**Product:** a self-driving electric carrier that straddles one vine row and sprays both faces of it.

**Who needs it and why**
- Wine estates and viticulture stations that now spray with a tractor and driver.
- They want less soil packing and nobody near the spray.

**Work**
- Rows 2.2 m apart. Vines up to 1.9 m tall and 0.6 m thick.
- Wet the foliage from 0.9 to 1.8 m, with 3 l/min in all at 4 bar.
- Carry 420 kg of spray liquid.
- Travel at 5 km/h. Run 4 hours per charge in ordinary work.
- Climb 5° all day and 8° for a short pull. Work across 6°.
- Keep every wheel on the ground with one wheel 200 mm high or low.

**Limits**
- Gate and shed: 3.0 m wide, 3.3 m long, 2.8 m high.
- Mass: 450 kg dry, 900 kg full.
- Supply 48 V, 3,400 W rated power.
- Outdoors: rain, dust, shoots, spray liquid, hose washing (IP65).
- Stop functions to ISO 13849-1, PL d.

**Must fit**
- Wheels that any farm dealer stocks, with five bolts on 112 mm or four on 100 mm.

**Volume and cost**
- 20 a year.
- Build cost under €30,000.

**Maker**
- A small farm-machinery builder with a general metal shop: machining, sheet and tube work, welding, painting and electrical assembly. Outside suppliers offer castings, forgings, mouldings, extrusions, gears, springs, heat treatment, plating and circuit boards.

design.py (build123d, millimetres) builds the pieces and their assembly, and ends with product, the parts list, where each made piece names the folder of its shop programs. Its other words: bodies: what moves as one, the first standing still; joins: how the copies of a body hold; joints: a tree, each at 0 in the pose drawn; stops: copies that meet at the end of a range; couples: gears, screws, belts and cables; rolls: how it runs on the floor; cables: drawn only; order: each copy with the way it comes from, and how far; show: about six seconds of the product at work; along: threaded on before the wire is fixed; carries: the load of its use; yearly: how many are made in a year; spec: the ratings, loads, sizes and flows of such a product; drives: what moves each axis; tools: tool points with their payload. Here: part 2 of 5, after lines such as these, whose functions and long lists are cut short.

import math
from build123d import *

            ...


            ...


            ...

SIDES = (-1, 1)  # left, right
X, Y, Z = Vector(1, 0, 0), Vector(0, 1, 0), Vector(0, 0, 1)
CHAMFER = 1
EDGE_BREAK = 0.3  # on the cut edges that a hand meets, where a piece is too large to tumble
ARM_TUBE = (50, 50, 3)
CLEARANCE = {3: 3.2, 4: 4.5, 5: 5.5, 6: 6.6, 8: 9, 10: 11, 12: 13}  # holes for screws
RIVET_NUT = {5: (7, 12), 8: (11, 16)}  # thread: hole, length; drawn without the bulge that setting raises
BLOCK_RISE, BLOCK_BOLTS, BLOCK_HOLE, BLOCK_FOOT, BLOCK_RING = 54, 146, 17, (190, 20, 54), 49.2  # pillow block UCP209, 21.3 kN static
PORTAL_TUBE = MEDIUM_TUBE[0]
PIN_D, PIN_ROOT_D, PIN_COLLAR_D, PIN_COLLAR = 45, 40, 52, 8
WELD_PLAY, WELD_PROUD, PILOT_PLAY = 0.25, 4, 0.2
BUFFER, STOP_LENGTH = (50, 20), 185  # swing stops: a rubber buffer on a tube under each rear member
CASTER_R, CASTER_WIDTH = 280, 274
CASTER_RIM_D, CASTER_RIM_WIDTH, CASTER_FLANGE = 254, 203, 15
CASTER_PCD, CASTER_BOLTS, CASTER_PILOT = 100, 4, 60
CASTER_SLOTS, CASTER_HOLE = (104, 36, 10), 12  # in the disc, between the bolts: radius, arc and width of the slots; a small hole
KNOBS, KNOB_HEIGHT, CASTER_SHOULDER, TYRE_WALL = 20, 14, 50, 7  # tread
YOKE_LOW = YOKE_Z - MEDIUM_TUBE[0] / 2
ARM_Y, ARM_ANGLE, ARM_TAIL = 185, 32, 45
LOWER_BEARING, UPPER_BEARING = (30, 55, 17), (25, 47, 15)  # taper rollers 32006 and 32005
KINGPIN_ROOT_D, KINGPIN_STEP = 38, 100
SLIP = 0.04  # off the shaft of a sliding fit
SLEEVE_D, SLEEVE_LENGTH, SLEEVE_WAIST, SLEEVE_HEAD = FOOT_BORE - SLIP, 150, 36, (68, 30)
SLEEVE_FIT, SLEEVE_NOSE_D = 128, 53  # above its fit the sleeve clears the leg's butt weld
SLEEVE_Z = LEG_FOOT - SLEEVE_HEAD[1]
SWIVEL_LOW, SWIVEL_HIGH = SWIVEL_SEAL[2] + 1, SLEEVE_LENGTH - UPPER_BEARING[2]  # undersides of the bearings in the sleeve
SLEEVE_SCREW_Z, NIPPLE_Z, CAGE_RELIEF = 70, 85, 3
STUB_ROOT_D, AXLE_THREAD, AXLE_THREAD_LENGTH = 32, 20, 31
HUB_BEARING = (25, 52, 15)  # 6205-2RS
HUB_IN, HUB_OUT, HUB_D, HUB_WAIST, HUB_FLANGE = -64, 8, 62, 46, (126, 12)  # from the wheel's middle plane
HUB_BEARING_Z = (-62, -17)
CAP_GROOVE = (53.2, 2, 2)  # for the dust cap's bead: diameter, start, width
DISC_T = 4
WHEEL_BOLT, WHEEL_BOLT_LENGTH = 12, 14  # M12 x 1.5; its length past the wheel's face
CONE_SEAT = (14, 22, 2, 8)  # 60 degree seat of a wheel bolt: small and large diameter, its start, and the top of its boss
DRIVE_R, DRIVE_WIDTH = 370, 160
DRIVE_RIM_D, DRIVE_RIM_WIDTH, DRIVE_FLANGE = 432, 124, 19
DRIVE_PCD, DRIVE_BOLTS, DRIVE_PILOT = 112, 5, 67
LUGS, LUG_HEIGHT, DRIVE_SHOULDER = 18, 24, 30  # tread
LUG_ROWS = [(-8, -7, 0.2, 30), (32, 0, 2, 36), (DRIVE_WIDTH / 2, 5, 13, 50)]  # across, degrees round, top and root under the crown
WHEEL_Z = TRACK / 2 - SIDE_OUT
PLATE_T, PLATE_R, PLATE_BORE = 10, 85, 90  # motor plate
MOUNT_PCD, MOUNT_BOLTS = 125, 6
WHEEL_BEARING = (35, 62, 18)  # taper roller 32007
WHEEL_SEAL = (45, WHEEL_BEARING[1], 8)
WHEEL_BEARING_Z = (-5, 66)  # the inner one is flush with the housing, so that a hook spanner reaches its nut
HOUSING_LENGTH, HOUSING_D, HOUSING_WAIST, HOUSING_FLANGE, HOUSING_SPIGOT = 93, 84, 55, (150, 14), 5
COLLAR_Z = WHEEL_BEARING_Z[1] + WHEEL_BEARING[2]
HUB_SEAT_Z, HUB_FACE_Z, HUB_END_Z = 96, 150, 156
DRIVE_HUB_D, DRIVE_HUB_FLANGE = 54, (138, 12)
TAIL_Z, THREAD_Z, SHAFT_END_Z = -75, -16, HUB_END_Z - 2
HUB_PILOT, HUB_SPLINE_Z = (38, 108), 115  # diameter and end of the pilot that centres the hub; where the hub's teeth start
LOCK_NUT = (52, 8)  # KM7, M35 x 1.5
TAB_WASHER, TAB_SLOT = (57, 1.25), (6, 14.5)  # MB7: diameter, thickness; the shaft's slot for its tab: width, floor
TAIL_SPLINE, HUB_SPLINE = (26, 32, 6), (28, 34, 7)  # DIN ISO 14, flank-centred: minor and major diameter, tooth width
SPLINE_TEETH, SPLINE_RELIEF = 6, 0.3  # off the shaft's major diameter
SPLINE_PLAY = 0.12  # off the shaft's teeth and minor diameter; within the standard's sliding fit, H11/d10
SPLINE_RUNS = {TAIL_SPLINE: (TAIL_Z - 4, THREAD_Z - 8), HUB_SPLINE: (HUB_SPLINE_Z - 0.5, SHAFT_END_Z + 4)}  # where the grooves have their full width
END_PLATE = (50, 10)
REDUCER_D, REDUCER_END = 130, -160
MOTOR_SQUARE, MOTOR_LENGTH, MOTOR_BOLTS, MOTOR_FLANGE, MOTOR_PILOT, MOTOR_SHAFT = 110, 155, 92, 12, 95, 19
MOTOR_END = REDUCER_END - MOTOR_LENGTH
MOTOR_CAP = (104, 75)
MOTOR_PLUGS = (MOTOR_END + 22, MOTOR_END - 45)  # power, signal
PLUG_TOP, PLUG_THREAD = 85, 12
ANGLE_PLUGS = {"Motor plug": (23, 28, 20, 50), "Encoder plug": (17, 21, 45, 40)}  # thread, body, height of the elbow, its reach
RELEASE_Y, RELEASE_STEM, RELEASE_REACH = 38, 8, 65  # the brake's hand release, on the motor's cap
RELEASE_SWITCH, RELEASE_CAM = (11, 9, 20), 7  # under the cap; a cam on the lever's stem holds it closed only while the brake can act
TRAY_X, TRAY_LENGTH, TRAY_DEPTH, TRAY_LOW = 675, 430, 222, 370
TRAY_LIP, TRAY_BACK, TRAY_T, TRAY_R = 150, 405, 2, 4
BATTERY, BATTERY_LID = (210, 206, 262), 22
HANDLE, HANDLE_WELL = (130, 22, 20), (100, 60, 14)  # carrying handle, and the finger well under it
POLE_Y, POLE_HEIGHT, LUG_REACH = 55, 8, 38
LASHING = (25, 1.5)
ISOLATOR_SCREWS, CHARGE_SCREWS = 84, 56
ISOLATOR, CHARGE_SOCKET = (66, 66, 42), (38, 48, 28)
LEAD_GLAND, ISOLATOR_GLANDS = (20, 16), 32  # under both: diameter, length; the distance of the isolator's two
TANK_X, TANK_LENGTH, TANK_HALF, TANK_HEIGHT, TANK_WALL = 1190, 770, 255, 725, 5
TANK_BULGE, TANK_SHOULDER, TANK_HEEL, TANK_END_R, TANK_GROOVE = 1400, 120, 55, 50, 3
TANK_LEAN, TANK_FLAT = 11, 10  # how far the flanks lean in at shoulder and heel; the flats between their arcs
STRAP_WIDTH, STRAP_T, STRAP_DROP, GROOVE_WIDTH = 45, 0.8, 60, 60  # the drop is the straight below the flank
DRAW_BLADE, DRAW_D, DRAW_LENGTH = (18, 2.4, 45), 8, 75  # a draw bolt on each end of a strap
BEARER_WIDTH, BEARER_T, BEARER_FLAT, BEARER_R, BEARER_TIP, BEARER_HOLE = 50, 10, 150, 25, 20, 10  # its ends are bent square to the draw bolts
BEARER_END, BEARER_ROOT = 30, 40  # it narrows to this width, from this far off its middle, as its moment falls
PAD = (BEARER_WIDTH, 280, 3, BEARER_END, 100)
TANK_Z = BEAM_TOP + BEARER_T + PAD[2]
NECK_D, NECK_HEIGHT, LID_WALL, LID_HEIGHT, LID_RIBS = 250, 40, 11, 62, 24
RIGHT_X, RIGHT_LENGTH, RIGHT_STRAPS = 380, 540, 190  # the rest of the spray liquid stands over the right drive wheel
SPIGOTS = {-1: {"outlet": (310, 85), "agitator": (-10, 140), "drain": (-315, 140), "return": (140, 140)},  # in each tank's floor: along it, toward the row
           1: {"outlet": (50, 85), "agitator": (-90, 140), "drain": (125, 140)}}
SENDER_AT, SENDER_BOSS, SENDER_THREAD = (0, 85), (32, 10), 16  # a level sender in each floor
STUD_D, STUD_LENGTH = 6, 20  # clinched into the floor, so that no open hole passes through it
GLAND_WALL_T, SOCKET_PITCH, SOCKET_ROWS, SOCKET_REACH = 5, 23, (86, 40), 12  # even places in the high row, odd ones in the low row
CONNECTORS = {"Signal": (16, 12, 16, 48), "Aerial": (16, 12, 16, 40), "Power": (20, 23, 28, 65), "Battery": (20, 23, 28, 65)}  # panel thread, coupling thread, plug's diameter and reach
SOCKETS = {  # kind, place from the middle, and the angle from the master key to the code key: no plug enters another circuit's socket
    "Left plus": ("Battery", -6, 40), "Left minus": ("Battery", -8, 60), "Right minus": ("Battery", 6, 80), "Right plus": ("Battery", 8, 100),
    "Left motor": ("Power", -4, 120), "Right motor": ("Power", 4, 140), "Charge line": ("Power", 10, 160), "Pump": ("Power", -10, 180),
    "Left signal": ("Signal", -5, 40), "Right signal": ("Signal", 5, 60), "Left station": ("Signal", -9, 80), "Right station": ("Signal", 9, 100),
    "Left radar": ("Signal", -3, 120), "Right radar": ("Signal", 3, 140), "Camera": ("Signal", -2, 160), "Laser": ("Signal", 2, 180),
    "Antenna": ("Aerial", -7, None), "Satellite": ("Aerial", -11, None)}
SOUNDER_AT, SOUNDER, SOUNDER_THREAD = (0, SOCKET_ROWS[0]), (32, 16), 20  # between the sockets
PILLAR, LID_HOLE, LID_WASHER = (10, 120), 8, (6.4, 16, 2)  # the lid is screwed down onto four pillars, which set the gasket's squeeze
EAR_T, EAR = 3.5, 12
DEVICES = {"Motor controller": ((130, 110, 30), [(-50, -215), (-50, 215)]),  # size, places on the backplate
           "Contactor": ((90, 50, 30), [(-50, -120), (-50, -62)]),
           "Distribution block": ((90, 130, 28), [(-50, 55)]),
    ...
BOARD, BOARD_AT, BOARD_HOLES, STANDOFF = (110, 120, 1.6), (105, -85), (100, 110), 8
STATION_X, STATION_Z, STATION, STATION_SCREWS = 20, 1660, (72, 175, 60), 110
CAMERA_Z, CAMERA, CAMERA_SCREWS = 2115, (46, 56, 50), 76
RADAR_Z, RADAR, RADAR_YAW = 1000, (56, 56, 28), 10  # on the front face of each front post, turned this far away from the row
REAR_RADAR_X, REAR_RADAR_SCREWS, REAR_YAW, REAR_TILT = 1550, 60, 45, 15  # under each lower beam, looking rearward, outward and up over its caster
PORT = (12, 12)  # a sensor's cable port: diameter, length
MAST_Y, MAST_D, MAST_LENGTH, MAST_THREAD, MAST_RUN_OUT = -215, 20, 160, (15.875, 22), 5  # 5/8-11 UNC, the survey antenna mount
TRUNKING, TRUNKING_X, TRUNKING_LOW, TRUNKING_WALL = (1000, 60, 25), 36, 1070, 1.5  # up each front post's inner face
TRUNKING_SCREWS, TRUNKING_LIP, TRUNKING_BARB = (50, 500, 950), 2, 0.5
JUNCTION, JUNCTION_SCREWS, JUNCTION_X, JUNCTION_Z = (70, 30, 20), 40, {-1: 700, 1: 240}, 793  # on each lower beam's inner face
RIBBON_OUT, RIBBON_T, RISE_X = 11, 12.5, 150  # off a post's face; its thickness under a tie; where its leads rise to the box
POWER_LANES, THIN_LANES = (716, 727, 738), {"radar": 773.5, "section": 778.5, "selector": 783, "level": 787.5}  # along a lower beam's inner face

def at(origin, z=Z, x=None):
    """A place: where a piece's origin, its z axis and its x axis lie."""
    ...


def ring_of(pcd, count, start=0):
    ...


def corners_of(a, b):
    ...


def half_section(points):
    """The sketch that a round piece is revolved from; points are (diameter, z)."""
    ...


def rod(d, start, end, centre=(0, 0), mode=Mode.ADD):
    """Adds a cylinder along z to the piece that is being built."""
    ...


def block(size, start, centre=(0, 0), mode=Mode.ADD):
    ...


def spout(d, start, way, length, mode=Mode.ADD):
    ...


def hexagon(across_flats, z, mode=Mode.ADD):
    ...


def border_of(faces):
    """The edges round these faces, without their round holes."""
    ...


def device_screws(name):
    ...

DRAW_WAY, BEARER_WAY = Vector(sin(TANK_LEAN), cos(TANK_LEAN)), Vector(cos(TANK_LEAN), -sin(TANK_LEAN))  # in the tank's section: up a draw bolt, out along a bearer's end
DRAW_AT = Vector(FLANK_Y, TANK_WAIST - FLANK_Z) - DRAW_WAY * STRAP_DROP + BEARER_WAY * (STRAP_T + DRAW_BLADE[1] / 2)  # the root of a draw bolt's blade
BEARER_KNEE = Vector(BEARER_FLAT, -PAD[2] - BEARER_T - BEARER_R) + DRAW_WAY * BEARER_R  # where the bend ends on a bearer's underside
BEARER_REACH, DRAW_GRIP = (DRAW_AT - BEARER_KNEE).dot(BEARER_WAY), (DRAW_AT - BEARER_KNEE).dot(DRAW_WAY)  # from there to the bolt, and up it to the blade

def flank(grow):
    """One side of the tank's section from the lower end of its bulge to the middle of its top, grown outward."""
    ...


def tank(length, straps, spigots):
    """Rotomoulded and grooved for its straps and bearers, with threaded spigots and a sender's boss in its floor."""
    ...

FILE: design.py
def make_right_tank():
    """170 litres more of it, in the same section."""
    return tank(RIGHT_LENGTH, [s * RIGHT_STRAPS for s in SIDES], SPIGOTS[1])


def make_tank_lid():
    """Screw lid with a breather; z = 0 is the neck's rim."""
    d, low = NECK_D + 2 * LID_WALL, -NECK_HEIGHT + 8
    top = low + LID_HEIGHT
    with BuildPart() as lid:
        revolve(half_section([(NECK_D, low), (d, low), (d - 4, top - 4), (d - 12, top), (d - 30, top), (d - 36, top - 10), (50, top - 10),
                              (46, top + 16), (0, top + 16), (0, top + 13), (40, top + 13), (44, top - 14), (d - 40, top - 14), (d - 40, 0), (NECK_D, 0)]), Axis.Z)
        with Locations((0, 0, low + LID_HEIGHT / 2 - 3)), PolarLocations(d / 2 - 1, LID_RIBS):
            Box(8, 8, LID_HEIGHT - 6)
        rod(3, top, top + 16, mode=Mode.SUBTRACT)
    return lid.part


def make_tank_strap():
    (inner, inner_start), (outer, outer_start) = flank(0), flank(STRAP_T)
    with BuildPart() as strap:
        with BuildSketch(Plane.YZ):
            with BuildLine():
                add(inner + outer)
                Polyline(inner_start, *[Vector(start) - DRAW_WAY * STRAP_DROP for start in (inner_start, outer_start)], outer_start)
                mirror(about=Plane.YZ)
            make_face()
        extrude(amount=STRAP_WIDTH / 2, both=True)
    return strap.part


def make_draw_bolt():
    """Spade bolt; z = 0 is the root of its blade."""
    with BuildPart() as bolt:
        block(DRAW_BLADE, 0)
        rod(DRAW_D, -DRAW_LENGTH, 0)
    return bolt.part


def bearer_plan(half):
    """The corners of a bearer seen from above, out to this half length."""
    side = [(BEARER_END / 2, -half), (BEARER_END / 2, -BEARER_FLAT), (BEARER_WIDTH / 2, -BEARER_ROOT), (BEARER_WIDTH / 2, BEARER_ROOT), (BEARER_END / 2, BEARER_FLAT), (BEARER_END / 2, half)]
    return side + [(-x, -y) for x, y in side]


def make_tank_bearer():
    """In the tank's coordinates."""
    top, tip, across = -PAD[2], BEARER_WAY * (BEARER_REACH + BEARER_TIP), DRAW_WAY * BEARER_T
    with BuildPart() as bearer:
        with BuildSketch(Plane.YZ):
            with BuildLine():
                for z, knee in ((top, BEARER_KNEE + across), (top - BEARER_T, BEARER_KNEE)):
                    Line((0, z), (BEARER_FLAT, z))
                    TangentArc((BEARER_FLAT, z), knee, tangent=(1, 0))
                Polyline(BEARER_KNEE, BEARER_KNEE + tip, BEARER_KNEE + tip + across, BEARER_KNEE + across)
                mirror(about=Plane.YZ)
            make_face()
        extrude(amount=BEARER_WIDTH / 2, both=True)
        with BuildSketch():
            Polygon(*bearer_plan(TANK_HALF), align=None)
        extrude(amount=-TANK_HEEL, mode=Mode.INTERSECT)
        with Locations(*[draw_bolt_place(s) for s in SIDES]):
            Hole(BEARER_HOLE / 2)
        chamfer(border_of(face for face in bearer.faces() if abs(face.normal_at().Z) > cos(2 * TANK_LEAN)), EDGE_BREAK)
    return bearer.part


def draw_bolt_place(s):
    return at((0, s * DRAW_AT.X, DRAW_AT.Y), (0, s * DRAW_WAY.X, DRAW_WAY.Y), X)


# ================================================================ wheels; z runs outward from the middle plane
def tyre_section(radius, width, seat_d, rim_width, flange, shoulder, grow=0):
    """A tyre's outline as a closed face: crowned tread, round shoulder, bulging sidewall and bead."""
    seat, bead, crown = seat_d / 2, rim_width / 2 + grow, 1.5 * width
    lean = math.degrees(math.asin((width / 2 - shoulder) / (crown - shoulder)))
    edge = (radius - crown + (crown + grow) * cos(lean), (crown + grow) * sin(lean))
    widest = (radius - crown + (crown - shoulder) * cos(lean), width / 2 + grow)
    with BuildSketch(Plane.XZ) as section:
        with BuildLine():
            ThreePointArc((edge[0], -edge[1]), (radius + grow, 0), edge)
            for s in SIDES:
                TangentArc((widest[0], s * widest[1]), (edge[0], s * edge[1]), tangent=(1, 0))
                TangentArc((widest[0], s * widest[1]), (seat + flange + 1, s * bead), tangent=(-1, 0))
            Polyline((seat + flange + 1, bead), (seat, bead), (seat, -bead), (seat + flange + 1, -bead))
        make_face()
    return section.sketch


def carcass_section(radius, width, rim, shoulder):
    seat_d, rim_width, flange = rim
    return tyre_section(radius, width, *rim, shoulder) - tyre_section(radius, width, seat_d - 2, rim_width, flange + 1, shoulder, -TYRE_WALL)


def treaded(carcass, blocks, count):
    return carcass.fuse(*[Rot(Z=360 * k / count) * solid for k in range(count) for solid in blocks], glue=True)


def make_drive_tyre():
    """Tractor tread: left and right lugs alternate and lean at 45 degrees."""
    rim, base = (DRIVE_RIM_D, DRIVE_RIM_WIDTH, DRIVE_FLANGE), (DRIVE_R - LUG_HEIGHT, DRIVE_WIDTH - 8)
    with BuildPart() as carcass:
        revolve(carcass_section(*base, rim, DRIVE_SHOULDER), Axis.Z)
    with BuildPart() as lugs:
        for s in SIDES:
            for z, turn, drop, root in LUG_ROWS:
                with BuildSketch(Plane.XY.offset(s * z)), Locations(Rot(Z=180 + turn + s * 90 / LUGS)):
                    Polygon((DRIVE_R - root, -18), (DRIVE_R - drop, -12), (DRIVE_R - drop, 12), (DRIVE_R - root, 18), align=None)
            loft(ruled=True)
        revolve(tyre_section(*base, *rim, DRIVE_SHOULDER), Axis.Z, mode=Mode.SUBTRACT)
    return treaded(carcass.part, lugs.solids(), LUGS)


def make_caster_tyre():
    """Knobbly tread in five staggered rows."""
    rim, base, pitch = (CASTER_RIM_D, CASTER_RIM_WIDTH, CASTER_FLANGE), (CASTER_R - KNOB_HEIGHT, CASTER_WIDTH - 10), 360 / KNOBS
    tread = tyre_section(CASTER_R, CASTER_WIDTH, *rim, CASTER_SHOULDER) - tyre_section(*base, *rim, CASTER_SHOULDER)
    with BuildPart() as carcass:
        revolve(carcass_section(*base, rim, CASTER_SHOULDER), Axis.Z)
    knobs = []
    for row, (z, width) in enumerate(((-117, 58), (-53, 38), (0, 38), (53, 38), (117, 58))):
        band = Plane.XZ * Pos(CASTER_R, z) * Rectangle(2 * CASTER_SHOULDER, width)
        knobs.append(Rot(Z=pitch * (row % 2 - 0.45) / 2) * revolve(tread & band, Axis.Z, 0.45 * pitch))
    return treaded(carcass.part, knobs, KNOBS)


def rim_section(seat_d, width, flange, well, t):
    """A drop-centre rim: flange, bead seat and well, mirrored about the middle plane."""
    seat, half = seat_d / 2, width / 2
    with BuildSketch(Plane.XZ) as section:
        with BuildLine():
            Polyline((seat - well, 0), (seat - well, half - 36), (seat, half - 26), (seat, half), (seat + flange - 5, half))
            RadiusArc((seat + flange - 5, half), (seat + flange, half + 5), -5)
            Polyline((seat + flange, half + 5), (seat + flange, half + 9), (seat + flange - t, half + 9), (seat + flange - 7, half + t), (seat + 3, half + t))
            RadiusArc((seat + 3, half + t), (seat - t, half - 3), -(3 + t))
            Polyline((seat - t, half - 3), (seat - t, half - 24), (seat - well - t, half - 34), (seat - well - t, 0))
            mirror(about=Plane.XZ)
        make_face()
    return section.sketch


def cone_seat_points(z):
    """A wheel bolt's cone, as (diameter, z) at its small and its large end, over a wheel whose face is at z."""
    small, large, start, _ = CONE_SEAT
    return [(small, z + start), (large, z + start + (large - small) / 2 / tan(30))]


def bolt_seats(centres, z):
    """Adds an embossed cone seat for each wheel bolt to the rim that is being built."""
    small, large, _, top = CONE_SEAT
    cone = cone_seat_points(z)
    for x, y in centres:
        axis = Axis((x, y, 0), Z)
        revolve(Pos(x, y) * half_section([(0, z + 1), (large + 10, z + 1), (large + 3, z + top), (0, z + top)]), axis)
        revolve(Pos(x, y) * half_section([(0, z), (small, z), *cone, (0, cone[1][1])]), axis, mode=Mode.SUBTRACT)


def make_wheel_bolt():
    """z = 0 is the hub's face."""
    cone = cone_seat_points(0)
    with BuildPart() as bolt:
        revolve(half_section([(0, -WHEEL_BOLT_LENGTH), (WHEEL_BOLT, -WHEEL_BOLT_LENGTH), (WHEEL_BOLT, cone[0][1]), *cone, (cone[1][0], 11), (0, 11)]), Axis.Z)
        extrude(hexagon(17, 11), 10)
    return bolt.part


def make_drive_rim():
    face, well_r = HUB_FACE_Z - WHEEL_Z, DRIVE_RIM_D / 2 - 16
    with BuildPart() as rim:
        with BuildSketch(Plane.XZ):
            with BuildLine():
                Polyline((78, face), (DRIVE_PILOT / 2, face), (DRIVE_PILOT / 2, face + DISC_T), (78, face + DISC_T))
                Spline((78, face + DISC_T), (115, face + 14), (170, face + 2), (well_r - 1, 18), tangents=((1, 0), (0.2, -1)))
                Spline((78, face), (115, face + 11), (168, face - 1), (well_r - 4, 18), tangents=((1, 0), (0.2, -1)))
                Line((well_r - 4, 18), (well_r - 1, 18))
            make_face()
        revolve(axis=Axis.Z)
        with BuildSketch():
            for k in range(4):
                SlotArc(CenterArc((0, 0), well_r - 5, 90 * k + 30, 30), 20)
        extrude(amount=face + 20, mode=Mode.SUBTRACT)
        revolve(rim_section(DRIVE_RIM_D, DRIVE_RIM_WIDTH, DRIVE_FLANGE, 16, 2.5), Axis.Z)
        bolt_seats(ring_of(DRIVE_PCD, DRIVE_BOLTS), face)
        spout(9, (well_r + 6, 0, 32), Vector(-0.5, 0, 1).normalized(), 38)  # valve
    return rim.part


def make_caster_rim():
    well_d = CASTER_RIM_D - 2 * 14
    radius, arc, width = CASTER_SLOTS
    with BuildPart() as rim:
        revolve(half_section([(CASTER_PILOT, 0), (140, 0), (160, 9), (195, 9), (well_d - 2, 24), (well_d - 2, 28), (193, 12), (158, 12), (138, DISC_T), (CASTER_PILOT, DISC_T)]), Axis.Z)
        with BuildSketch():
            for k in range(CASTER_BOLTS):
                SlotArc(CenterArc((0, 0), radius, 360 * k / CASTER_BOLTS - arc / 2, arc), width)
            with PolarLocations(CASTER_PCD / 2, CASTER_BOLTS):
                Circle(CASTER_HOLE / 2)
        extrude(amount=30, mode=Mode.SUBTRACT)
        revolve(rim_section(CASTER_RIM_D, CASTER_RIM_WIDTH, CASTER_FLANGE, 14, 2), Axis.Z)
        bolt_seats(ring_of(CASTER_PCD, CASTER_BOLTS, 45), 0)
        spout(9, (well_d / 2 + 2, 0, 62), Vector(-0.6, 0, 1).normalized(), 40)  # valve
    return rim.part


# ================================================================ turned pieces: outside and bore as (diameter, z), both from low z to high z
def stepped(start, *steps, inside=False):
    """A profile of (diameter, end) steps from start, with a chamfer on each corner that stands out."""
    way, points, z = 1 if inside else -1, [], start
    for k, (d, end) in enumerate(steps):
        before, after = (steps[k - 1][0] if k else None), (steps[k + 1][0] if k + 1 < len(steps) else None)
        edge = lambda other: CHAMFER / 2 if other is None else min(CHAMFER / 2, max(way * (other - d), 0) / 2)
        points += [(d + way * 2 * edge(before), z), (d, z + edge(before)), (d, end - edge(after)), (d + way * 2 * edge(after), end)]
        z = end
    return [p for k, p in enumerate(points) if k == 0 or math.dist(p, points[k - 1]) > 1e-6]


LOWER_SEAT, UPPER_SEAT, WHEEL_SEAT = LOWER_BEARING[1] - 0.06, UPPER_BEARING[1] - 0.06, WHEEL_BEARING[1] - 0.07  # the cups are pressed in against shoulders
HUB_SEAT = HUB_BEARING[1] - 0.015  # M7
SHAFT_SEAT, SHAFT_THREAD_END = WHEEL_BEARING[0] + 0.01, WHEEL_BEARING_Z[0] + 1  # k5, so that the nut can still move the inner cone
KINGPIN_TOP = SLEEVE_Z + SLEEVE_LENGTH
STUB_NUT_Z = HUB_BEARING_Z[1] + HUB_BEARING[2]
PIN_END = PORTAL_TUBE / 2 + PIN_COLLAR + BLOCK_RING - 1
TURNED = {
    "pivot_pin": (stepped(-PORTAL_TUBE / 2 - WELD_PROUD, (PIN_ROOT_D, PORTAL_TUBE / 2), (PIN_COLLAR_D, PORTAL_TUBE / 2 + PIN_COLLAR), (PIN_D, PIN_END)), None),
    "kingpin": (stepped(YOKE_LOW - WELD_PROUD, (KINGPIN_ROOT_D, SLEEVE_Z + SWIVEL_LOW), (LOWER_BEARING[0], SLEEVE_Z + KINGPIN_STEP),
                        (UPPER_BEARING[0], KINGPIN_TOP - 2), (AXLE_THREAD, KINGPIN_TOP + AXLE_THREAD_LENGTH)), None),
    "stub_axle": (stepped(-ARM_Y - ARM_TUBE[1] / 2 - WELD_PROUD, (STUB_ROOT_D, HUB_BEARING_Z[0]), (HUB_BEARING[0], STUB_NUT_Z - 2),
                          (AXLE_THREAD, STUB_NUT_Z + AXLE_THREAD_LENGTH)), None),
    "swivel_sleeve": (stepped(0, SLEEVE_HEAD, (SLEEVE_D, SLEEVE_FIT), (SLEEVE_NOSE_D, SLEEVE_LENGTH)),
                      stepped(0, (LOWER_SEAT, SWIVEL_LOW + LOWER_BEARING[2]), (LOWER_BEARING[1] - 7, SWIVEL_LOW + LOWER_BEARING[2] + CAGE_RELIEF),
                              (SLEEVE_WAIST, SWIVEL_HIGH - CAGE_RELIEF), (UPPER_BEARING[1] - 7, SWIVEL_HIGH), (UPPER_SEAT, SLEEVE_LENGTH), inside=True)),
    "caster_hub": (stepped(HUB_IN, (HUB_D, -HUB_FLANGE[1]), (HUB_FLANGE[0], 0), (CASTER_PILOT - PILOT_PLAY, HUB_OUT)),
                   stepped(HUB_IN, (HUB_SEAT, HUB_BEARING_Z[0] + HUB_BEARING[2]), (HUB_WAIST, HUB_BEARING_Z[1]), (HUB_SEAT, HUB_OUT), inside=True)),
    "hub_spacer": (stepped(HUB_BEARING_Z[0] + HUB_BEARING[2], (32, HUB_BEARING_Z[1])), stepped(HUB_BEARING_Z[0] + HUB_BEARING[2], (25.5, HUB_BEARING_Z[1]), inside=True)),
    "bearing_housing": (stepped(-HOUSING_SPIGOT, (PLATE_BORE - SLIP, 0), HOUSING_FLANGE, (HOUSING_D, HOUSING_LENGTH)),
                        stepped(-HOUSING_SPIGOT, (WHEEL_SEAT, WHEEL_BEARING_Z[0] + WHEEL_BEARING[2]), (HOUSING_WAIST, WHEEL_BEARING_Z[1]),
                                (WHEEL_SEAT, HOUSING_LENGTH), inside=True)),
    "wheel_shaft": (stepped(TAIL_Z, (TAIL_SPLINE[1] - SPLINE_RELIEF, THREAD_Z), (WHEEL_BEARING[0], SHAFT_THREAD_END), (SHAFT_SEAT, COLLAR_Z), (WHEEL_SEAL[0], HUB_SEAT_Z),
                            (HUB_PILOT[0] - SLIP, HUB_PILOT[1]), (HUB_SPLINE[1] - SPLINE_RELIEF, SHAFT_END_Z)), None),
    "drive_hub": (stepped(HUB_SEAT_Z, (DRIVE_HUB_D, HUB_FACE_Z - DRIVE_HUB_FLANGE[1]), (DRIVE_HUB_FLANGE[0], HUB_FACE_Z), (DRIVE_PILOT - PILOT_PLAY, HUB_END_Z)),
                  stepped(HUB_SEAT_Z, (HUB_PILOT[0], HUB_SPLINE_Z), (HUB_SPLINE[0], HUB_END_Z), inside=True)),
    "mast": (stepped(0, (MAST_D, MAST_LENGTH), (MAST_THREAD[0], MAST_LENGTH + MAST_THREAD[1])), None),
}
END_TAPS = {"pivot_pin": (10, 24), "wheel_shaft": (12, 30)}  # thread and its depth
END_PLATES = {"hub_washer": (*END_PLATE, 13), "pin_washer": (56, 6, 11)}  # diameter, thickness, hole
HUB_TAPS = {"caster_hub": ring_of(CASTER_PCD, CASTER_BOLTS, 45), "drive_hub": ring_of(DRIVE_PCD, DRIVE_BOLTS)}
SLEEVE_TAPS = [(s * Y, SLEEVE_SCREW_Z, 8) for s in SIDES] + [(X, NIPPLE_Z, 6)]
TAB_SLOT_Z = (THREAD_Z - 6, WHEEL_BEARING_Z[0] + 0.5)  # the middles of its round ends


def turned_section(name):
    outside, bore = TURNED[name]
    return half_section(outside + (bore[::-1] if bore else [(0, outside[-1][1]), (0, outside[0][1])]))


def end_tap_section(name):
    """A tapped hole in a shaft's end, with the drill's run-on and point."""
    (d, depth), end = END_TAPS[name], TURNED[name][0][-1][1]
    core = TAP_DRILL[d]
    return half_section([(0, end), (d, end), (d, end - depth), (core, end - depth), (core, end - depth - 6), (0, end - depth - 6 - core / 2 / tan(59))])


TAP_DRILL = {3: 2.5, 4: 3.3, 5: 4.2, 6: 5, 8: 6.8, 10: 8.5, 12: 10.2, 14: 12, 16: 14.5, 20: 18.5}  # M16 and M20 are panel threads, pitch 1.5


def plain_turned(name):
    with BuildPart() as piece:
        revolve(turned_section(name), Axis.Z)
    return piece.part


def make_kingpin(): return plain_turned("kingpin")
def make_stub_axle(): return plain_turned("stub_axle")
def make_hub_spacer(): return plain_turned("hub_spacer")
def make_mast(): return plain_turned("mast")


def make_pivot_pin():
    with BuildPart() as pin:
        revolve(turned_section("pivot_pin"), Axis.Z)
        revolve(end_tap_section("pivot_pin"), Axis.Z, mode=Mode.SUBTRACT)
    return pin.part


def make_swivel_sleeve():
    with BuildPart() as sleeve:
        revolve(turned_section("swivel_sleeve"), Axis.Z)
        for way, z, d in SLEEVE_TAPS:
            spout(d, (0, 0, z), way, SLEEVE_D, Mode.SUBTRACT)
    return sleeve.part


def make_caster_hub():
    with BuildPart() as hub:
        revolve(turned_section("caster_hub"), Axis.Z)
        rod(CAP_GROOVE[0], CAP_GROOVE[1], CAP_GROOVE[1] + CAP_GROOVE[2], mode=Mode.SUBTRACT)
        with Locations(*HUB_TAPS["caster_hub"]):
            Hole(WHEEL_BOLT / 2)
    return hub.part


def make_bearing_housing():
    with BuildPart() as housing:
        revolve(turned_section("bearing_housing"), Axis.Z)
        with Locations(*ring_of(MOUNT_PCD, MOUNT_BOLTS)):
            Hole(CLEARANCE[10] / 2)
    return housing.part


def groove_floor(spline):
    """The flat floor between two teeth of a splined shaft, its edges on the minor diameter: distance from the axis, half width."""
    minor, _, tooth = (size - SPLINE_PLAY for size in spline)
    angle = 180 / SPLINE_TEETH - math.degrees(math.asin(tooth / minor))
    return minor / 2 * cos(angle), minor / 2 * sin(angle)


def spline_groove(spline):
    """The groove toward +x, with the cutter's run-out at its ends."""
    (floor, half), (start, end), top = groove_floor(spline), SPLINE_RUNS[spline], spline[1] / 2
    wide = half + (top - floor) * tan(180 / SPLINE_TEETH)
    with BuildPart() as groove:
        with BuildSketch(Plane.XY.offset(start)):
            Polygon((floor, -half), (top, -wide), (top, wide), (floor, half), align=None)
        extrude(amount=end - start)
        with Locations(*[at((floor, 0, z), X, Y) for z in (start, end)]):
            Cone(half, wide, top - floor, align=(Align.CENTER, Align.CENTER, Align.MIN))
    return groove.part


def spline_slots(spline, start, end):
    """Cuts the slots for a shaft's teeth into the bore of the piece that is being built."""
    _, major, tooth = spline
    with BuildSketch(Plane.XY.offset(start), mode=Mode.PRIVATE) as slots:
        for k in range(SPLINE_TEETH // 2):
            Rectangle(major, tooth, rotation=(2 * k + 1) * 180 / SPLINE_TEETH)
    extrude(Plane.XY.offset(start) * slots.sketch_local, end - start, mode=Mode.SUBTRACT)


def make_wheel_shaft():
    grooves = [spline_groove(spline) for spline in SPLINE_RUNS]
    with BuildPart() as shaft:
        revolve(turned_section("wheel_shaft"), Axis.Z)
        revolve(end_tap_section("wheel_shaft"), Axis.Z, mode=Mode.SUBTRACT)
        with PolarLocations(0, SPLINE_TEETH):
            add(grooves, mode=Mode.SUBTRACT)
        with BuildSketch(Plane((TAB_SLOT[1], 0, sum(TAB_SLOT_Z) / 2), x_dir=Z, z_dir=X)):
            SlotCenterToCenter(TAB_SLOT_Z[1] - TAB_SLOT_Z[0], TAB_SLOT[0])
        extrude(amount=TAB_SLOT[0], mode=Mode.SUBTRACT)
    return shaft.part


def make_drive_hub():
    with BuildPart() as hub:
        revolve(turned_section("drive_hub"), Axis.Z)
        with Locations(*HUB_TAPS["drive_hub"]):
            Hole(WHEEL_BOLT / 2)
        spline_slots(HUB_SPLINE, HUB_SEAT_Z, HUB_END_Z)
    return hub.part


def make_ring(bore, outside, width, start=0):
    with BuildPart() as ring:
        rod(outside, start, start + width)
        rod(bore, start, start + width, mode=Mode.SUBTRACT)
    return ring.part


def end_washer(name):
    d, thickness, hole = END_PLATES[name]
    return make_ring(hole, d, thickness)


def make_hub_washer(): return end_washer("hub_washer")
def make_pin_washer(): return end_washer("pin_washer")


# ================================================================ standard parts
HEX = {6: (10, 4), 8: (13, 5.3), 10: (16, 6.4), 12: (18, 7.5), 14: (21, 8.8), 20: (30, 12.5)}  # across flats, head
CAP = {3: (5.5, 2.5), 4: (7, 3), 5: (8.5, 4), 6: (10, 5), 8: (13, 6)}  # head, key
BUTTON = {5: (9.5, 2.75, 3), 6: (10.5, 3.3, 4), 8: (14, 4.4, 5)}
NYLOC = {6: (5.2, 7), 8: (6.8, 9.2), 20: (18, 24)}


def make_hex_bolt(d, length):
    with BuildPart() as bolt:
        extrude(hexagon(HEX[d][0], 0), HEX[d][1])
        rod(d, -length, 0)
    return bolt.part


def make_cap_screw(d, length):
    with BuildPart() as screw:
        rod(CAP[d][0], 0, d)
        rod(d, -length, 0)
        extrude(hexagon(CAP[d][1], d), -d / 2, mode=Mode.SUBTRACT)
    return screw.part


def make_button_screw(d, length):
    head, height, key = BUTTON[d]
    with BuildPart() as screw:
        revolve(half_section([(0, -length), (d, -length), (d, 0), (head, 0), (head, 0.15 * height), (0.9 * head, 0.4 * height), (0.45 * head, height), (0, height)]), Axis.Z)
        extrude(hexagon(key, height), -height / 2, mode=Mode.SUBTRACT)
    return screw.part


def make_nyloc(d):
    with BuildPart() as nut:
        extrude(hexagon(HEX[d][0], 0), NYLOC[d][0])
        rod(0.9 * HEX[d][0], *NYLOC[d])
        rod(d, 0, NYLOC[d][1], mode=Mode.SUBTRACT)
    return nut.part


def make_rivet_nut(d):
    hole, length = RIVET_NUT[d]
    return make_ring(d, hole, length, -length)


def make_buffer():
    """Rubber stop with an M8 stud."""
    with BuildPart() as buffer:
        rod(BUFFER[0], 0, BUFFER[1])
        rod(8, -RIVET_NUT[8][1], 0)
    return buffer.part


def make_pillar():
    flats, length = PILLAR
    with BuildPart() as pillar:
        extrude(hexagon(flats, 0), length)
        for start, end in ((0, STUD_LENGTH), (length - STUD_LENGTH, length)):
            rod(STUD_D, start, end, mode=Mode.SUBTRACT)
    return pillar.part


def make_stud():
    with BuildPart() as stud:
        rod(STUD_D, 0, STUD_LENGTH)
    return stud.part


def make_spacer_post():
    with BuildPart() as post:
        extrude(hexagon(5.5, 0), STANDOFF)
        rod(3, -4, 0)
        rod(3, STANDOFF - 6, STANDOFF, mode=Mode.SUBTRACT)
    return post.part


def make_gland():
    d, flats, dome, bore, thread = 16, 19, 21.2, 10, 8
    with BuildPart() as gland:
        revolve(half_section([(bore, -thread), (d, -thread), (d, 0), (d - 0.8, 3.5), (d - 0.8, 5.5), (dome, 5.5), (dome, 19), (d - 0.8, 25), (bore, 25)]), Axis.Z)
        extrude(hexagon(flats, 0), 3.5)
        rod(bore, 0, 3.5, mode=Mode.SUBTRACT)
    return gland.part


SOCKET_FLANGE, INSERT_DEPTH, KEY_PLAY = 4, 10, 0.2

SOCKET_END = SOCKET_FLANGE + 1 + PLUG_THREAD


def keyed_insert(name, grow, mode):
    """A plug's contact insert with its wide master key and its narrow code key; grown, the recess for them in its socket."""
    kind, _, code = SOCKETS[name]
    d = 0.7 * CONNECTORS[kind][1]
    rod(d + 2 * grow, SOCKET_END - INSERT_DEPTH - grow, SOCKET_END, mode=mode)
    for angle, width in ((0, d / 5), (code, d / 8)) if code else ():
        with Locations(Rot(Z=angle)):
            block((1.6 + 2 * grow, width + 2 * grow, INSERT_DEPTH + grow), SOCKET_END - INSERT_DEPTH - grow, (d / 2, 0), mode)


def make_socket(name):
    """Screwed into the box's wall, whose outer face is z = 0."""
    panel, coupling, _, _ = CONNECTORS[SOCKETS[name][0]]
    with BuildPart() as socket:
        rod(panel, -SOCKET_REACH, 0)
        extrude(hexagon(panel + 4, 0), SOCKET_FLANGE)
        rod(coupling, SOCKET_FLANGE, SOCKET_END)
        keyed_insert(name, KEY_PLAY / 2, Mode.SUBTRACT)
    return socket.part


def make_cable_plug(name):
    """In its socket's coordinates. Its coupling nut turns on it, and is drawn as one with it"""
    _, coupling, d, reach = CONNECTORS[SOCKETS[name][0]]
    start, floor = SOCKET_FLANGE + 1, SOCKET_END
    with BuildPart() as plug:
        revolve(half_section([(coupling, start), (d, start), (d, floor + 4), (d - 3, floor + 4), (d - 3, reach - 12), (0.6 * d, reach), (0, reach), (0, floor), (coupling, floor)]), Axis.Z)
        keyed_insert(name, 0, Mode.ADD)
    return plug.part


def make_sounder():
    """Screwed into the box's wall, like a socket."""
    d, height = SOUNDER
    with BuildPart() as sounder:
        rod(d, 0, height)
        chamfer(sounder.edges().sort_by(Axis.Z)[-1], 2)
        rod(SOUNDER_THREAD, -SOCKET_REACH, 0)
        rod(8, height - 5, height, mode=Mode.SUBTRACT)
    return sounder.part


def make_angle_plug(name):
    """z = 0 is its socket's end; the cable leaves along x."""
    coupling, d, height, reach = ANGLE_PLUGS[name]
    with BuildPart() as plug:
        rod(d, 1 - PLUG_THREAD, height + d / 2)
        spout(d - 4, (0, 0, height), X, reach)
        rod(coupling, -PLUG_THREAD, 0, mode=Mode.SUBTRACT)
    return plug.part


def race(bearing):
    """The raceway of a taper roller bearing, as diameters at its large end, z = 0, and its small end."""
    bore, outside, _ = bearing
    return outside - 6, (bore + outside) / 2


def make_cone(bearing):
    (bore, _, width), (large, small) = bearing, race(bearing)
    with BuildPart() as cone:
        revolve(half_section([(bore, 0), (bore + 10, 0), (bore + 10, 1), (large, 1), (small, width), (bore, width)]), Axis.Z)
    return cone.part


def make_cup(bearing):
    (_, outside, width), (large, small) = bearing, race(bearing)
    with BuildPart() as cup:
        revolve(half_section([(large + 0.06, 1), (outside, 1), (outside, width), (small + 0.06, width)]), Axis.Z)
    return cup.part


def make_ball_inner(): return make_ring(HUB_BEARING[0], 33.6, HUB_BEARING[2])


def make_ball_outer():
    _, outside, width = HUB_BEARING
    with BuildPart() as ring:
        revolve(half_section([(33.66, 0.3), (44, 0.3), (44, 0), (outside, 0), (outside, width), (44, width), (44, width - 0.3), (33.66, width - 0.3)]), Axis.Z)
    return ring.part


def make_lip_seal(seal):
    shaft, outside, width = seal
    with BuildPart() as ring:
        revolve(half_section([(shaft, 0), (outside, 0), (outside, width), (outside - 4, width), (outside - 4, 2), (shaft + 5, 2), (shaft + 4, width - 1), (shaft, width - 2)]), Axis.Z)
    return ring.part


def make_tab_washer():
    """z = 0 lies on the cone. Its inner tab sits in the shaft's slot, and one outer tab is bent into the nut."""
    (d, t), bore, (slot, floor), teeth = TAB_WASHER, WHEEL_BEARING[0], TAB_SLOT, 13
    with BuildPart() as washer:
        add(make_ring(bore + 0.2, bore + 9, t))
        block((4, slot - 0.2, t), 0, (floor + 2.5, 0))
        with Locations((0, 0, t / 2)), PolarLocations(d / 2 - 4, teeth - 1, 360 / teeth, 360 - 360 / teeth):
            Box(8, 4.6, t)
        block((LOCK_NUT[0] / 2 - 21, 4.6, t), 0, ((LOCK_NUT[0] / 2 + 20.5) / 2, 0))
        block((t, 4.6, 5), 0, (LOCK_NUT[0] / 2 - 1, 0))
    return washer.part


def make_lock_nut():
    d, height = LOCK_NUT
    with BuildPart() as nut:
        add(make_ring(WHEEL_BEARING[0], d, height))
        with Locations((0, 0, height / 2)), PolarLocations(d / 2, 4):
            Box(4, 5, height, mode=Mode.SUBTRACT)
    return nut.part


def make_dust_cap():
    """Its bead snaps into the hub's groove."""
    d, top, (bead, low, width) = HUB_BEARING[1], STUB_NUT_Z + AXLE_THREAD_LENGTH + 4, CAP_GROOVE
    with BuildPart() as cap:
        revolve(half_section([(d - 3, 0), (d - 1, 0), (d, low), (bead - 0.4, low + width - 0.5), (d, low + width), (d, HUB_OUT), (d + 4, HUB_OUT), (d + 4, HUB_OUT + 2), (d - 2, HUB_OUT + 3), (d - 5, top - 6), (d - 17, top), (0, top),
                              (0, top - 1.5), (d - 18, top - 1.5), (d - 8, top - 6.5), (d - 5, HUB_OUT + 2), (d - 3, HUB_OUT)]), Axis.Z)
    return cap.part


def make_grease_nipple():
    with BuildPart() as nipple:
        revolve(half_section([(1.5, -5.5), (6, -5.5), (6, 0), (7, 0), (7, 7), (4, 8), (6.5, 11), (4, 14), (1.5, 14)]), Axis.Z)
        extrude(hexagon(7, 3), 4)
        rod(1.5, 3, 7, mode=Mode.SUBTRACT)
    return nipple.part


BLOCK_R, BLOCK_SEAT_D, INSERT_D, INSERT_WIDTH = 52, 72, 85, 22


def make_block_housing():
    """Pillow block; z is the pin's axis and -y the way to its foot."""
    _, foot, width = BLOCK_FOOT
    with BuildPart() as housing:
        with BuildSketch():
            Circle(BLOCK_R)
            Polygon((-58, foot - BLOCK_RISE), (58, foot - BLOCK_RISE), (48, 18), (-48, 18), align=None)
        extrude(amount=18, both=True)
        block(BLOCK_FOOT, -width / 2, (0, foot / 2 - BLOCK_RISE))
        rod(BLOCK_SEAT_D + 0.06, -width / 2, width / 2, mode=Mode.SUBTRACT)
        for s in SIDES:
            spout(BLOCK_HOLE, (s * BLOCK_BOLTS / 2, -BLOCK_RISE, 0), Y, foot, Mode.SUBTRACT)
        spout(7, (0, BLOCK_R - 1, 0), Y, 13)
        rod(INSERT_D + 0.06, -INSERT_WIDTH / 2 - 0.03, INSERT_WIDTH / 2 + 0.03, mode=Mode.SUBTRACT)
    return housing.part


def make_block_insert():
    with BuildPart() as insert:
        rod(PIN_D + 12, -BLOCK_RING / 2, BLOCK_RING / 2)
        rod(INSERT_D, -INSERT_WIDTH / 2, INSERT_WIDTH / 2)
        rod(PIN_D, -BLOCK_RING / 2, BLOCK_RING / 2, mode=Mode.SUBTRACT)
    return insert.part


# ================================================================ gear motor, in the drive's coordinates; +y is up
REDUCER_FACE = -PLATE_T
CARRIER_Z, SUN_Z, NUT_ROOM = -96, -112, (64, THREAD_Z - 8)  # the reducer's face is recessed for the lock nut
MOTOR_KEY = 6
BRAKE_Z, ENCODER_Z = MOTOR_END - 36, MOTOR_END - 60


def make_reducer_case():
    with BuildPart() as case:
        revolve(half_section([(52, REDUCER_FACE + 4), (PLATE_BORE - SLIP, REDUCER_FACE + 4), (PLATE_BORE - SLIP, REDUCER_FACE), (HOUSING_FLANGE[0], REDUCER_FACE),
                              (HOUSING_FLANGE[0], REDUCER_FACE - 18), (REDUCER_D - 22, REDUCER_FACE - 18), (REDUCER_D - 22, -50), (REDUCER_D, -61), (REDUCER_D, REDUCER_END + 22), (52, REDUCER_END + 22)]), Axis.Z)
        block((MOTOR_SQUARE, MOTOR_SQUARE, 22), REDUCER_END)
        revolve(half_section([(0, REDUCER_END), (MOTOR_PILOT, REDUCER_END), (MOTOR_PILOT, REDUCER_END + 5), (40.1, REDUCER_END + 5), (40.1, SUN_Z - 0.05), (100.1, SUN_Z - 0.05),
                              (100.1, TAIL_Z - 4.95), (52.1, TAIL_Z - 4.95), (52.1, NUT_ROOM[1]), NUT_ROOM, (NUT_ROOM[0], 0), (0, 0)]), Axis.Z, mode=Mode.SUBTRACT)
        for centre in ring_of(MOUNT_PCD, MOUNT_BOLTS):
            rod(10, REDUCER_FACE - 18, REDUCER_FACE, centre, Mode.SUBTRACT)
        for centre in corners_of(MOTOR_BOLTS, MOTOR_BOLTS):
            rod(8, REDUCER_END, REDUCER_END + 18, centre, Mode.SUBTRACT)
    return case.part


def make_reducer_output():
    """The last planet carrier, with its splined hollow shaft."""
    with BuildPart() as carrier:
        rod(100, CARRIER_Z, TAIL_Z - 5)
        rod(52, TAIL_Z - 5, NUT_ROOM[1])
        rod(TAIL_SPLINE[0], TAIL_Z - 3, NUT_ROOM[1], mode=Mode.SUBTRACT)
        spline_slots(TAIL_SPLINE, TAIL_Z - 3, NUT_ROOM[1])
    return carrier.part


def make_reducer_input():
    """The first stage, with the keyed socket for the motor's shaft."""
    with BuildPart() as stage:
        rod(40, REDUCER_END + 6, SUN_Z)
        rod(60, SUN_Z, CARRIER_Z - 0.1)
        rod(MOTOR_SHAFT + SLIP, REDUCER_END, REDUCER_END + 42, mode=Mode.SUBTRACT)
        block((12.4, MOTOR_KEY + SLIP, 42), REDUCER_END, (6.2, 0), Mode.SUBTRACT)
    return stage.part


def make_motor_stator():
    body = MOTOR_LENGTH - MOTOR_FLANGE
    with BuildPart() as stator:
        with BuildSketch(Plane.XY.offset(MOTOR_END)) as outline:
            Rectangle(MOTOR_SQUARE, MOTOR_SQUARE)
            chamfer(outline.vertices(), 30)
        extrude(amount=body)
        block((MOTOR_SQUARE, MOTOR_SQUARE, MOTOR_FLANGE), REDUCER_END - MOTOR_FLANGE)
        rod(MOTOR_PILOT - SLIP, REDUCER_END, REDUCER_END + 4)
        spout(ANGLE_PLUGS["Motor plug"][0], (0, MOTOR_SQUARE / 2, MOTOR_PLUGS[0]), Y, PLUG_TOP - MOTOR_SQUARE / 2)
        rod(57, MOTOR_END + 19.9, REDUCER_END - 19.9, mode=Mode.SUBTRACT)
        rod(20.06, MOTOR_END, REDUCER_END + 4, mode=Mode.SUBTRACT)
        with Locations(*corners_of(MOTOR_BOLTS, MOTOR_BOLTS)):
            Hole(CLEARANCE[8] / 2)
    return stator.part


def make_motor_rotor():
    with BuildPart() as rotor:
        revolve(half_section([(0, ENCODER_Z + 4), (14, ENCODER_Z + 4), (14, MOTOR_END), (20, MOTOR_END), (20, MOTOR_END + 20), (56, MOTOR_END + 20), (56, REDUCER_END - 20),
                              (20, REDUCER_END - 20), (20, REDUCER_END + 4), (MOTOR_SHAFT, REDUCER_END + 4), (MOTOR_SHAFT, REDUCER_END + 40), (0, REDUCER_END + 40)]), Axis.Z)
        block((12, MOTOR_KEY, 28), REDUCER_END + 9, (6, 0))
    return rotor.part


def make_brake_magnet():
    with BuildPart() as magnet:
        rod(92, BRAKE_Z, MOTOR_END)
        rod(74, MOTOR_END - 9, MOTOR_END, mode=Mode.SUBTRACT)
        rod(22, BRAKE_Z, MOTOR_END, mode=Mode.SUBTRACT)
        rod(RELEASE_STEM + 0.2, BRAKE_Z, BRAKE_Z + 21, (0, RELEASE_Y), Mode.SUBTRACT)
    return magnet.part


def make_brake_disc(): return make_ring(14, 70, 8.4, MOTOR_END - 8.7)


def make_encoder():
    with BuildPart() as encoder:
        rod(52, ENCODER_Z, BRAKE_Z)
        rod(42, ENCODER_Z + 3, BRAKE_Z, mode=Mode.SUBTRACT)
    return encoder.part


def make_encoder_disc(): return make_ring(14, 38, 2, ENCODER_Z + 8)


def make_motor_cap():
    d, length = MOTOR_CAP
    with BuildPart() as cap:
        rod(d, MOTOR_END - length, MOTOR_END)
        fillet(cap.edges().sort_by(Axis.Z)[0], 6)
        spout(ANGLE_PLUGS["Encoder plug"][0], (0, 0, MOTOR_PLUGS[1]), Y, PLUG_TOP)
        rod(d - 6, MOTOR_END - length + 4, MOTOR_END, mode=Mode.SUBTRACT)
        rod(RELEASE_STEM + 0.06, MOTOR_END - length, MOTOR_END, (0, RELEASE_Y), Mode.SUBTRACT)
    return cap.part


def make_brake_lever():
    """A quarter turn lifts the brake's armature and latches there, for towing."""
    face = MOTOR_END - MOTOR_CAP[1]
    with BuildPart() as lever:
        rod(RELEASE_STEM, face, BRAKE_Z + 20, (0, RELEASE_Y))
        rod(6, BRAKE_Z - 14, BRAKE_Z - 6, (3 - RELEASE_CAM, RELEASE_Y))
        rod(16, face - 14, face, (0, RELEASE_Y))
        block((12, RELEASE_REACH, 6), face - 14, (0, RELEASE_Y - RELEASE_REACH / 2))
    return lever.part


SWITCH_X = -RELEASE_CAM - 4 - RELEASE_SWITCH[0] / 2


def make_brake_switch():
    """On the brake magnet's back, with its plunger pressed in by the lever's cam."""
    with BuildPart() as switch:
        block(RELEASE_SWITCH, BRAKE_Z - RELEASE_SWITCH[2], (SWITCH_X, RELEASE_Y))
        spout(3, (SWITCH_X, RELEASE_Y, BRAKE_Z - 10), X, -SWITCH_X - RELEASE_CAM)
    return switch.part


# ================================================================ electrics and sprayer
def make_battery_case():
    with BuildPart() as case:
        block((*BATTERY[:2], BATTERY[2] - BATTERY_LID), 0)
        fillet(case.edges().filter_by(Axis.Z) + case.edges().group_by(Axis.Z)[0], 5)
    return case.part


def make_battery_cover():
    """Its plus pole is at +y."""
    with BuildPart() as cover:
        block((*BATTERY[:2], BATTERY_LID), BATTERY[2] - BATTERY_LID)
        fillet(cover.edges().filter_by(Axis.Z), 5)
        block(HANDLE, BATTERY[2])
        fillet(cover.edges().filter_by(Axis.Y).group_by(Axis.Z)[-1], 12)
        block((*HANDLE_WELL[:2], HANDLE_WELL[2] + HANDLE[2] - 8), BATTERY[2] - HANDLE_WELL[2], mode=Mode.SUBTRACT)
        for s in SIDES:
            rod(22, BATTERY[2], BATTERY[2] + POLE_HEIGHT, (0, s * POLE_Y))
            rod(8, BATTERY[2] + POLE_HEIGHT - 14, BATTERY[2] + POLE_HEIGHT, (0, s * POLE_Y), Mode.SUBTRACT)
    return cover.part


LUG_T, LUG_RISE = 2, 7


def make_cable_lug():
    with BuildPart() as lug:
        rod(18, 0, LUG_T)
        block((16, 12, LUG_T), 0, (12, 0))
        spout(13, (17, 0, LUG_RISE), X, LUG_REACH - 17)
        rod(8.4, 0, LUG_T, mode=Mode.SUBTRACT)
    return lug.part


def make_pole_fuse():
    with BuildPart() as fuse:
        rod(20, 0, LUG_T)
        block((30, 20, LUG_T), 0, (15, 0))
        block((LUG_REACH - 15, 24, 24), 0, ((LUG_REACH + 15) / 2, 0))
        rod(8.4, 0, LUG_T, mode=Mode.SUBTRACT)
    return fuse.part


def make_pole_cap():
    """Pushed over a pole bolt's head, down to the lug."""
    with BuildPart() as cap:
        rod(26, 0, HEX[8][1] + 3)
        fillet(cap.edges().sort_by(Axis.Z)[-1], 3)
        extrude(hexagon(HEX[8][0] - 0.4, 0), HEX[8][1] + 0.5, mode=Mode.SUBTRACT)
    return cap.part


def make_lashing():
    """Round tray and batteries, through the slot in the tall wall, in the tray's coordinates."""
    half, top, t = TRAY_DEPTH / 2, TRAY_T + BATTERY[2], LASHING[1]
    with BuildPart() as lashing:
        with BuildSketch(Plane.YZ):
            with Locations((0, top / 2)):
                RectangleRounded(2 * (half + t), top + 2 * t, t)
                Rectangle(2 * half, top, mode=Mode.SUBTRACT)
        extrude(amount=LASHING[0] / 2, both=True)
        block((LASHING[0] + 6, 40, 9), top + t, (0, half - 28))  # cam buckle
    return lashing.part


def eared(size, pitch, hole):
    """The sketch of a strip with two screw holes along x, to go under a device."""
    with BuildSketch(mode=Mode.PRIVATE) as strip:
        RectangleRounded(pitch + 14, size, 5)
        with GridLocations(pitch, 1, 2, 1):
            Circle(hole / 2, mode=Mode.SUBTRACT)
    return strip.sketch


def gland_tip(size, x=0):
    """The mouth of a gland under a unit of this size; y runs up."""
    return Vector(x, -size[1] / 2 - LEAD_GLAND[1], size[2] / 2)


def make_isolator():
    with BuildPart() as isolator:
        extrude(eared(ISOLATOR[1], ISOLATOR_SCREWS, 5.5), EAR_T)
        block(ISOLATOR, 0)
        rod(50, 0, ISOLATOR[2] + 8)
        block((14, 50, 18), ISOLATOR[2] + 8)
        for s in SIDES:
            spout(LEAD_GLAND[0], gland_tip(ISOLATOR, s * ISOLATOR_GLANDS / 2), Y, LEAD_GLAND[1])
    return isolator.part


def make_charge_socket():
    with BuildPart() as socket:
        extrude(eared(30, CHARGE_SCREWS, 5.5), EAR_T)
        block(CHARGE_SOCKET, 0)
        rod(CHARGE_SOCKET[0] - 2, 0, CHARGE_SOCKET[2] + 10)  # its rubber cover, closed
        spout(LEAD_GLAND[0], gland_tip(CHARGE_SOCKET), Y, LEAD_GLAND[1])
    return socket.part


TERMINAL = 8
TERMINALS = {"Motor controller": {"phases": (-45, 0), "signal": (-45, 35), "stop": (0, 35), "plus": (20, -35), "minus": (45, -12), "can in": (45, 15), "can out": (45, 40)},
             "Contactor": {"in": (-30, 0), "out": (5, 0), "coil": (34, 0)},
             "Distribution block": {"plus": (-25, -45), "middle": (-25, 0), "minus": (-25, 45), "charge": (25, -40), "converter": (25, 10)},
             "Pump fuse": {"in": (15, 0), "out": (-15, 0)},
             "Converter": {"in": (-35, -20), "out": (35, 20)},
             "Computer": {"camera": (-42, -35), "laser": (-42, 0), "board": (10, -40), "router": (35, 20)},
             "Router": {"antenna": (-34, -15), "satellite": (-34, 15), "computer": (35, 5)},
             "Safety controller": {"left stop": (-36, -28), "sounder": (-36, 0), "right stop": (-36, 28), "left radar": (-12, -28), "left wheel": (-12, 0), "right radar": (-12, 28),
                                   "left drive": (12, -28), "right wheel": (12, 0), "right drive": (12, 28), "board": (36, -28), "contactors": (36, 28)}}


def make_device(name):
    """A cased unit with a screw ear at two corners and its terminals on top."""
    size = DEVICES[name][0]
    with BuildPart() as device:
        block(size, 0)
        fillet(device.edges().filter_by(Axis.Z), 3)
        for centre in device_screws(name):
            block((EAR + 2, EAR, EAR_T), 0, centre)
            rod(4.5, 0, EAR_T, centre, Mode.SUBTRACT)
        for centre in TERMINALS[name].values():
            rod(16, size[2], size[2] + TERMINAL, centre)
    return device.part


STATION_BASE, STATION_WALL = 40, 3
STATION_TAPS = corners_of(STATION[0] - 14, STATION[1] - 14)


def make_station_base():
    """Control station; y runs up, z out from the post."""
    with BuildPart() as base:
        block((*STATION[:2], STATION_BASE), 0)
        fillet(base.edges().filter_by(Axis.Z), 6)
        block((STATION[0] - 2 * STATION_WALL, STATION[1] - 2 * STATION_WALL, STATION_BASE), STATION_WALL, mode=Mode.SUBTRACT)
        for centre in STATION_TAPS:
            rod(10, 0, STATION_BASE, centre)
            rod(4, STATION_BASE - 14, STATION_BASE, centre, Mode.SUBTRACT)
        for s in SIDES:
            rod(5.5, 0, STATION_WALL, (0, s * STATION_SCREWS / 2), Mode.SUBTRACT)
            spout(16, (0, s * STATION[1] / 2, STATION_BASE / 2), -s * Y, STATION_WALL, Mode.SUBTRACT)
    return base.part


def make_station_lid(buttons):
    depth = STATION[2] - STATION_BASE
    with BuildPart() as lid:
        block((*STATION[:2], depth), STATION_BASE)
        fillet(lid.edges().filter_by(Axis.Z), 6)
        block((STATION[0] - 26, STATION[1] - 26, depth - STATION_WALL), STATION_BASE, mode=Mode.SUBTRACT)
        with Locations(*[(x, y, STATION[2]) for x, y in STATION_TAPS]):
            CounterBoreHole(4.5 / 2, 8 / 2, depth - 6)
        with Locations(*[(0, y) for y in buttons]):
            Hole(22 / 2)
    return lid.part


BUTTON_DEPTH = 45


def make_button(head, height):
    """22 mm panel unit with its contact blocks; z = 0 is the panel's face."""
    with BuildPart() as button:
        revolve(half_section([(0, -BUTTON_DEPTH), (21, -BUTTON_DEPTH), (21, -12), (22, -12), (22, 0), (29, 0), (29, 5), (22, 6), (22, height - 10),
                              (head, height - 9), (head, height - 4), (head - 10, height), (0, height)]), Axis.Z)
    return button.part


def make_button_nut():
    with BuildPart() as nut:
        extrude(hexagon(27, -STATION_WALL), -5)
        rod(22, -STATION_WALL - 5, 0, mode=Mode.SUBTRACT)
    return nut.part


CAMERA_PORT = at((0, CAMERA[0] / 2 + PORT[1], 18), Y)
RADAR_HEAD = Pos(Z=EAR_T + RADAR[1] / 2 * sin(RADAR_YAW)) * Rot(X=-RADAR_YAW)
RADAR_PORTS = [RADAR_HEAD * at((s * RADAR[0] / 4, -RADAR[1] / 2 - PORT[1], RADAR[2] / 2), -Y) for s in SIDES]
REAR_HEAD = at((-RADAR[2] / 2, 0, EAR_T + RADAR[0] / 2 + 6), (cos(REAR_TILT), 0, -sin(REAR_TILT)), Y)
REAR_PORT = REAR_HEAD * at((RADAR[1] / 4, 10, -PORT[1]), -Z)


def cable_port(place):
    """Adds a sensor's port, whose mouth is at this place."""
    with Locations(place):
        rod(PORT[0], -PORT[1] - 1, 0)


def make_camera():
    """Looks along z."""
    with BuildPart() as camera:
        extrude(eared(30, CAMERA_SCREWS, 5.5), EAR_T)
        block((CAMERA[1], CAMERA[0], CAMERA[2] - 12), 0)
        rod(30, 0, CAMERA[2])
        rod(20, CAMERA[2] - 3, CAMERA[2], mode=Mode.SUBTRACT)
        cable_port(CAMERA_PORT)
    return camera.part


def radar_head():
    """Looks along z."""
    with BuildPart(mode=Mode.PRIVATE) as head:
        block(RADAR, 0)
        fillet(head.edges().filter_by(Axis.Z) + head.edges().group_by(Axis.Z)[-1], 4)
    return head.part


def make_radar():
    """Its head is turned toward +y on its foot; its second port carries the bus on to the rear radar."""
    with BuildPart() as radar:
        extrude(eared(30, CAMERA_SCREWS, 5.5), EAR_T)
        block((40, 30, RADAR[2] / 2), 0)
        add(RADAR_HEAD * radar_head())
        for place in RADAR_PORTS:
            cable_port(place)
    return radar.part


def make_rear_radar():
    """Hangs from its foot, with z down; it looks along x and a little up."""
    with BuildPart() as radar:
        extrude(eared(30, REAR_RADAR_SCREWS, 5.5), EAR_T)
        block((16, 30, RADAR[0] / 3), 0, (-6, 0))
        add(REAR_HEAD * radar_head())
        cable_port(REAR_PORT)
    return radar.part


SENDER_LEAD = Vector(0, -16, THIN_LANES["level"] - TANK_Z + SENDER_BOSS[1])


def make_level_sender():
    """Reads the head of liquid on a tank's floor; z = 0 is the tank's boss."""
    with BuildPart() as sender:
        extrude(hexagon(22, 0), -6)
        rod(20, SENDER_LEAD.Z - 7, 0)
        rod(SENDER_THREAD, 0, SENDER_BOSS[1] + 4)
        spout(8, SENDER_LEAD, Y, -SENDER_LEAD.Y)
    return sender.part


JUNCTION_PORTS = {name: Vector(JUNCTION[0] / 2 + 8, 10 * k, RIBBON_T / 2) for k, name in enumerate(("section", "selector", "level"), -1)}


def make_junction_box():
    """The station's lead enters at -x, and the sprayer's leads leave at +x."""
    with BuildPart() as box:
        block(JUNCTION, 0)
        fillet(box.edges().filter_by(Axis.Z), 2)
        spout(PORT[0], (0, 0, RIBBON_T / 2), -X, JUNCTION[0] / 2 + PORT[1])
        for tip in JUNCTION_PORTS.values():
            spout(8, tip, -X, 10)
        with Locations(*[(s * JUNCTION_SCREWS / 2, 0, JUNCTION[2]) for s in SIDES]):
            CounterBoreHole(5.5 / 2, 10 / 2, JUNCTION[2] - EAR_T)
    return box.part


def mirrored_strip(half):
    """Adds a trunking's section along x; half is (across, out from the post), from the middle."""
    with BuildSketch(Plane.YZ, mode=Mode.PRIVATE) as section:
        Polygon(*half, *[(-y, z) for y, z in half[::-1]], align=None)
    extrude(Plane.YZ * section.sketch_local, TRUNKING[0])


def make_trunking():
    half, t, top = TRUNKING[1] / 2, TRUNKING_WALL, TRUNKING[2] - TRUNKING_WALL
    lip = half - t - TRUNKING_LIP
    with BuildPart() as trunking:
        mirrored_strip([(half, 0), (half, top), (lip, top), (lip, top - t), (half - t, top - t), (half - t, t)])
        with Locations(*[(x, 0) for x in TRUNKING_SCREWS]):
            Hole(CLEARANCE[5] / 2)
    return trunking.part
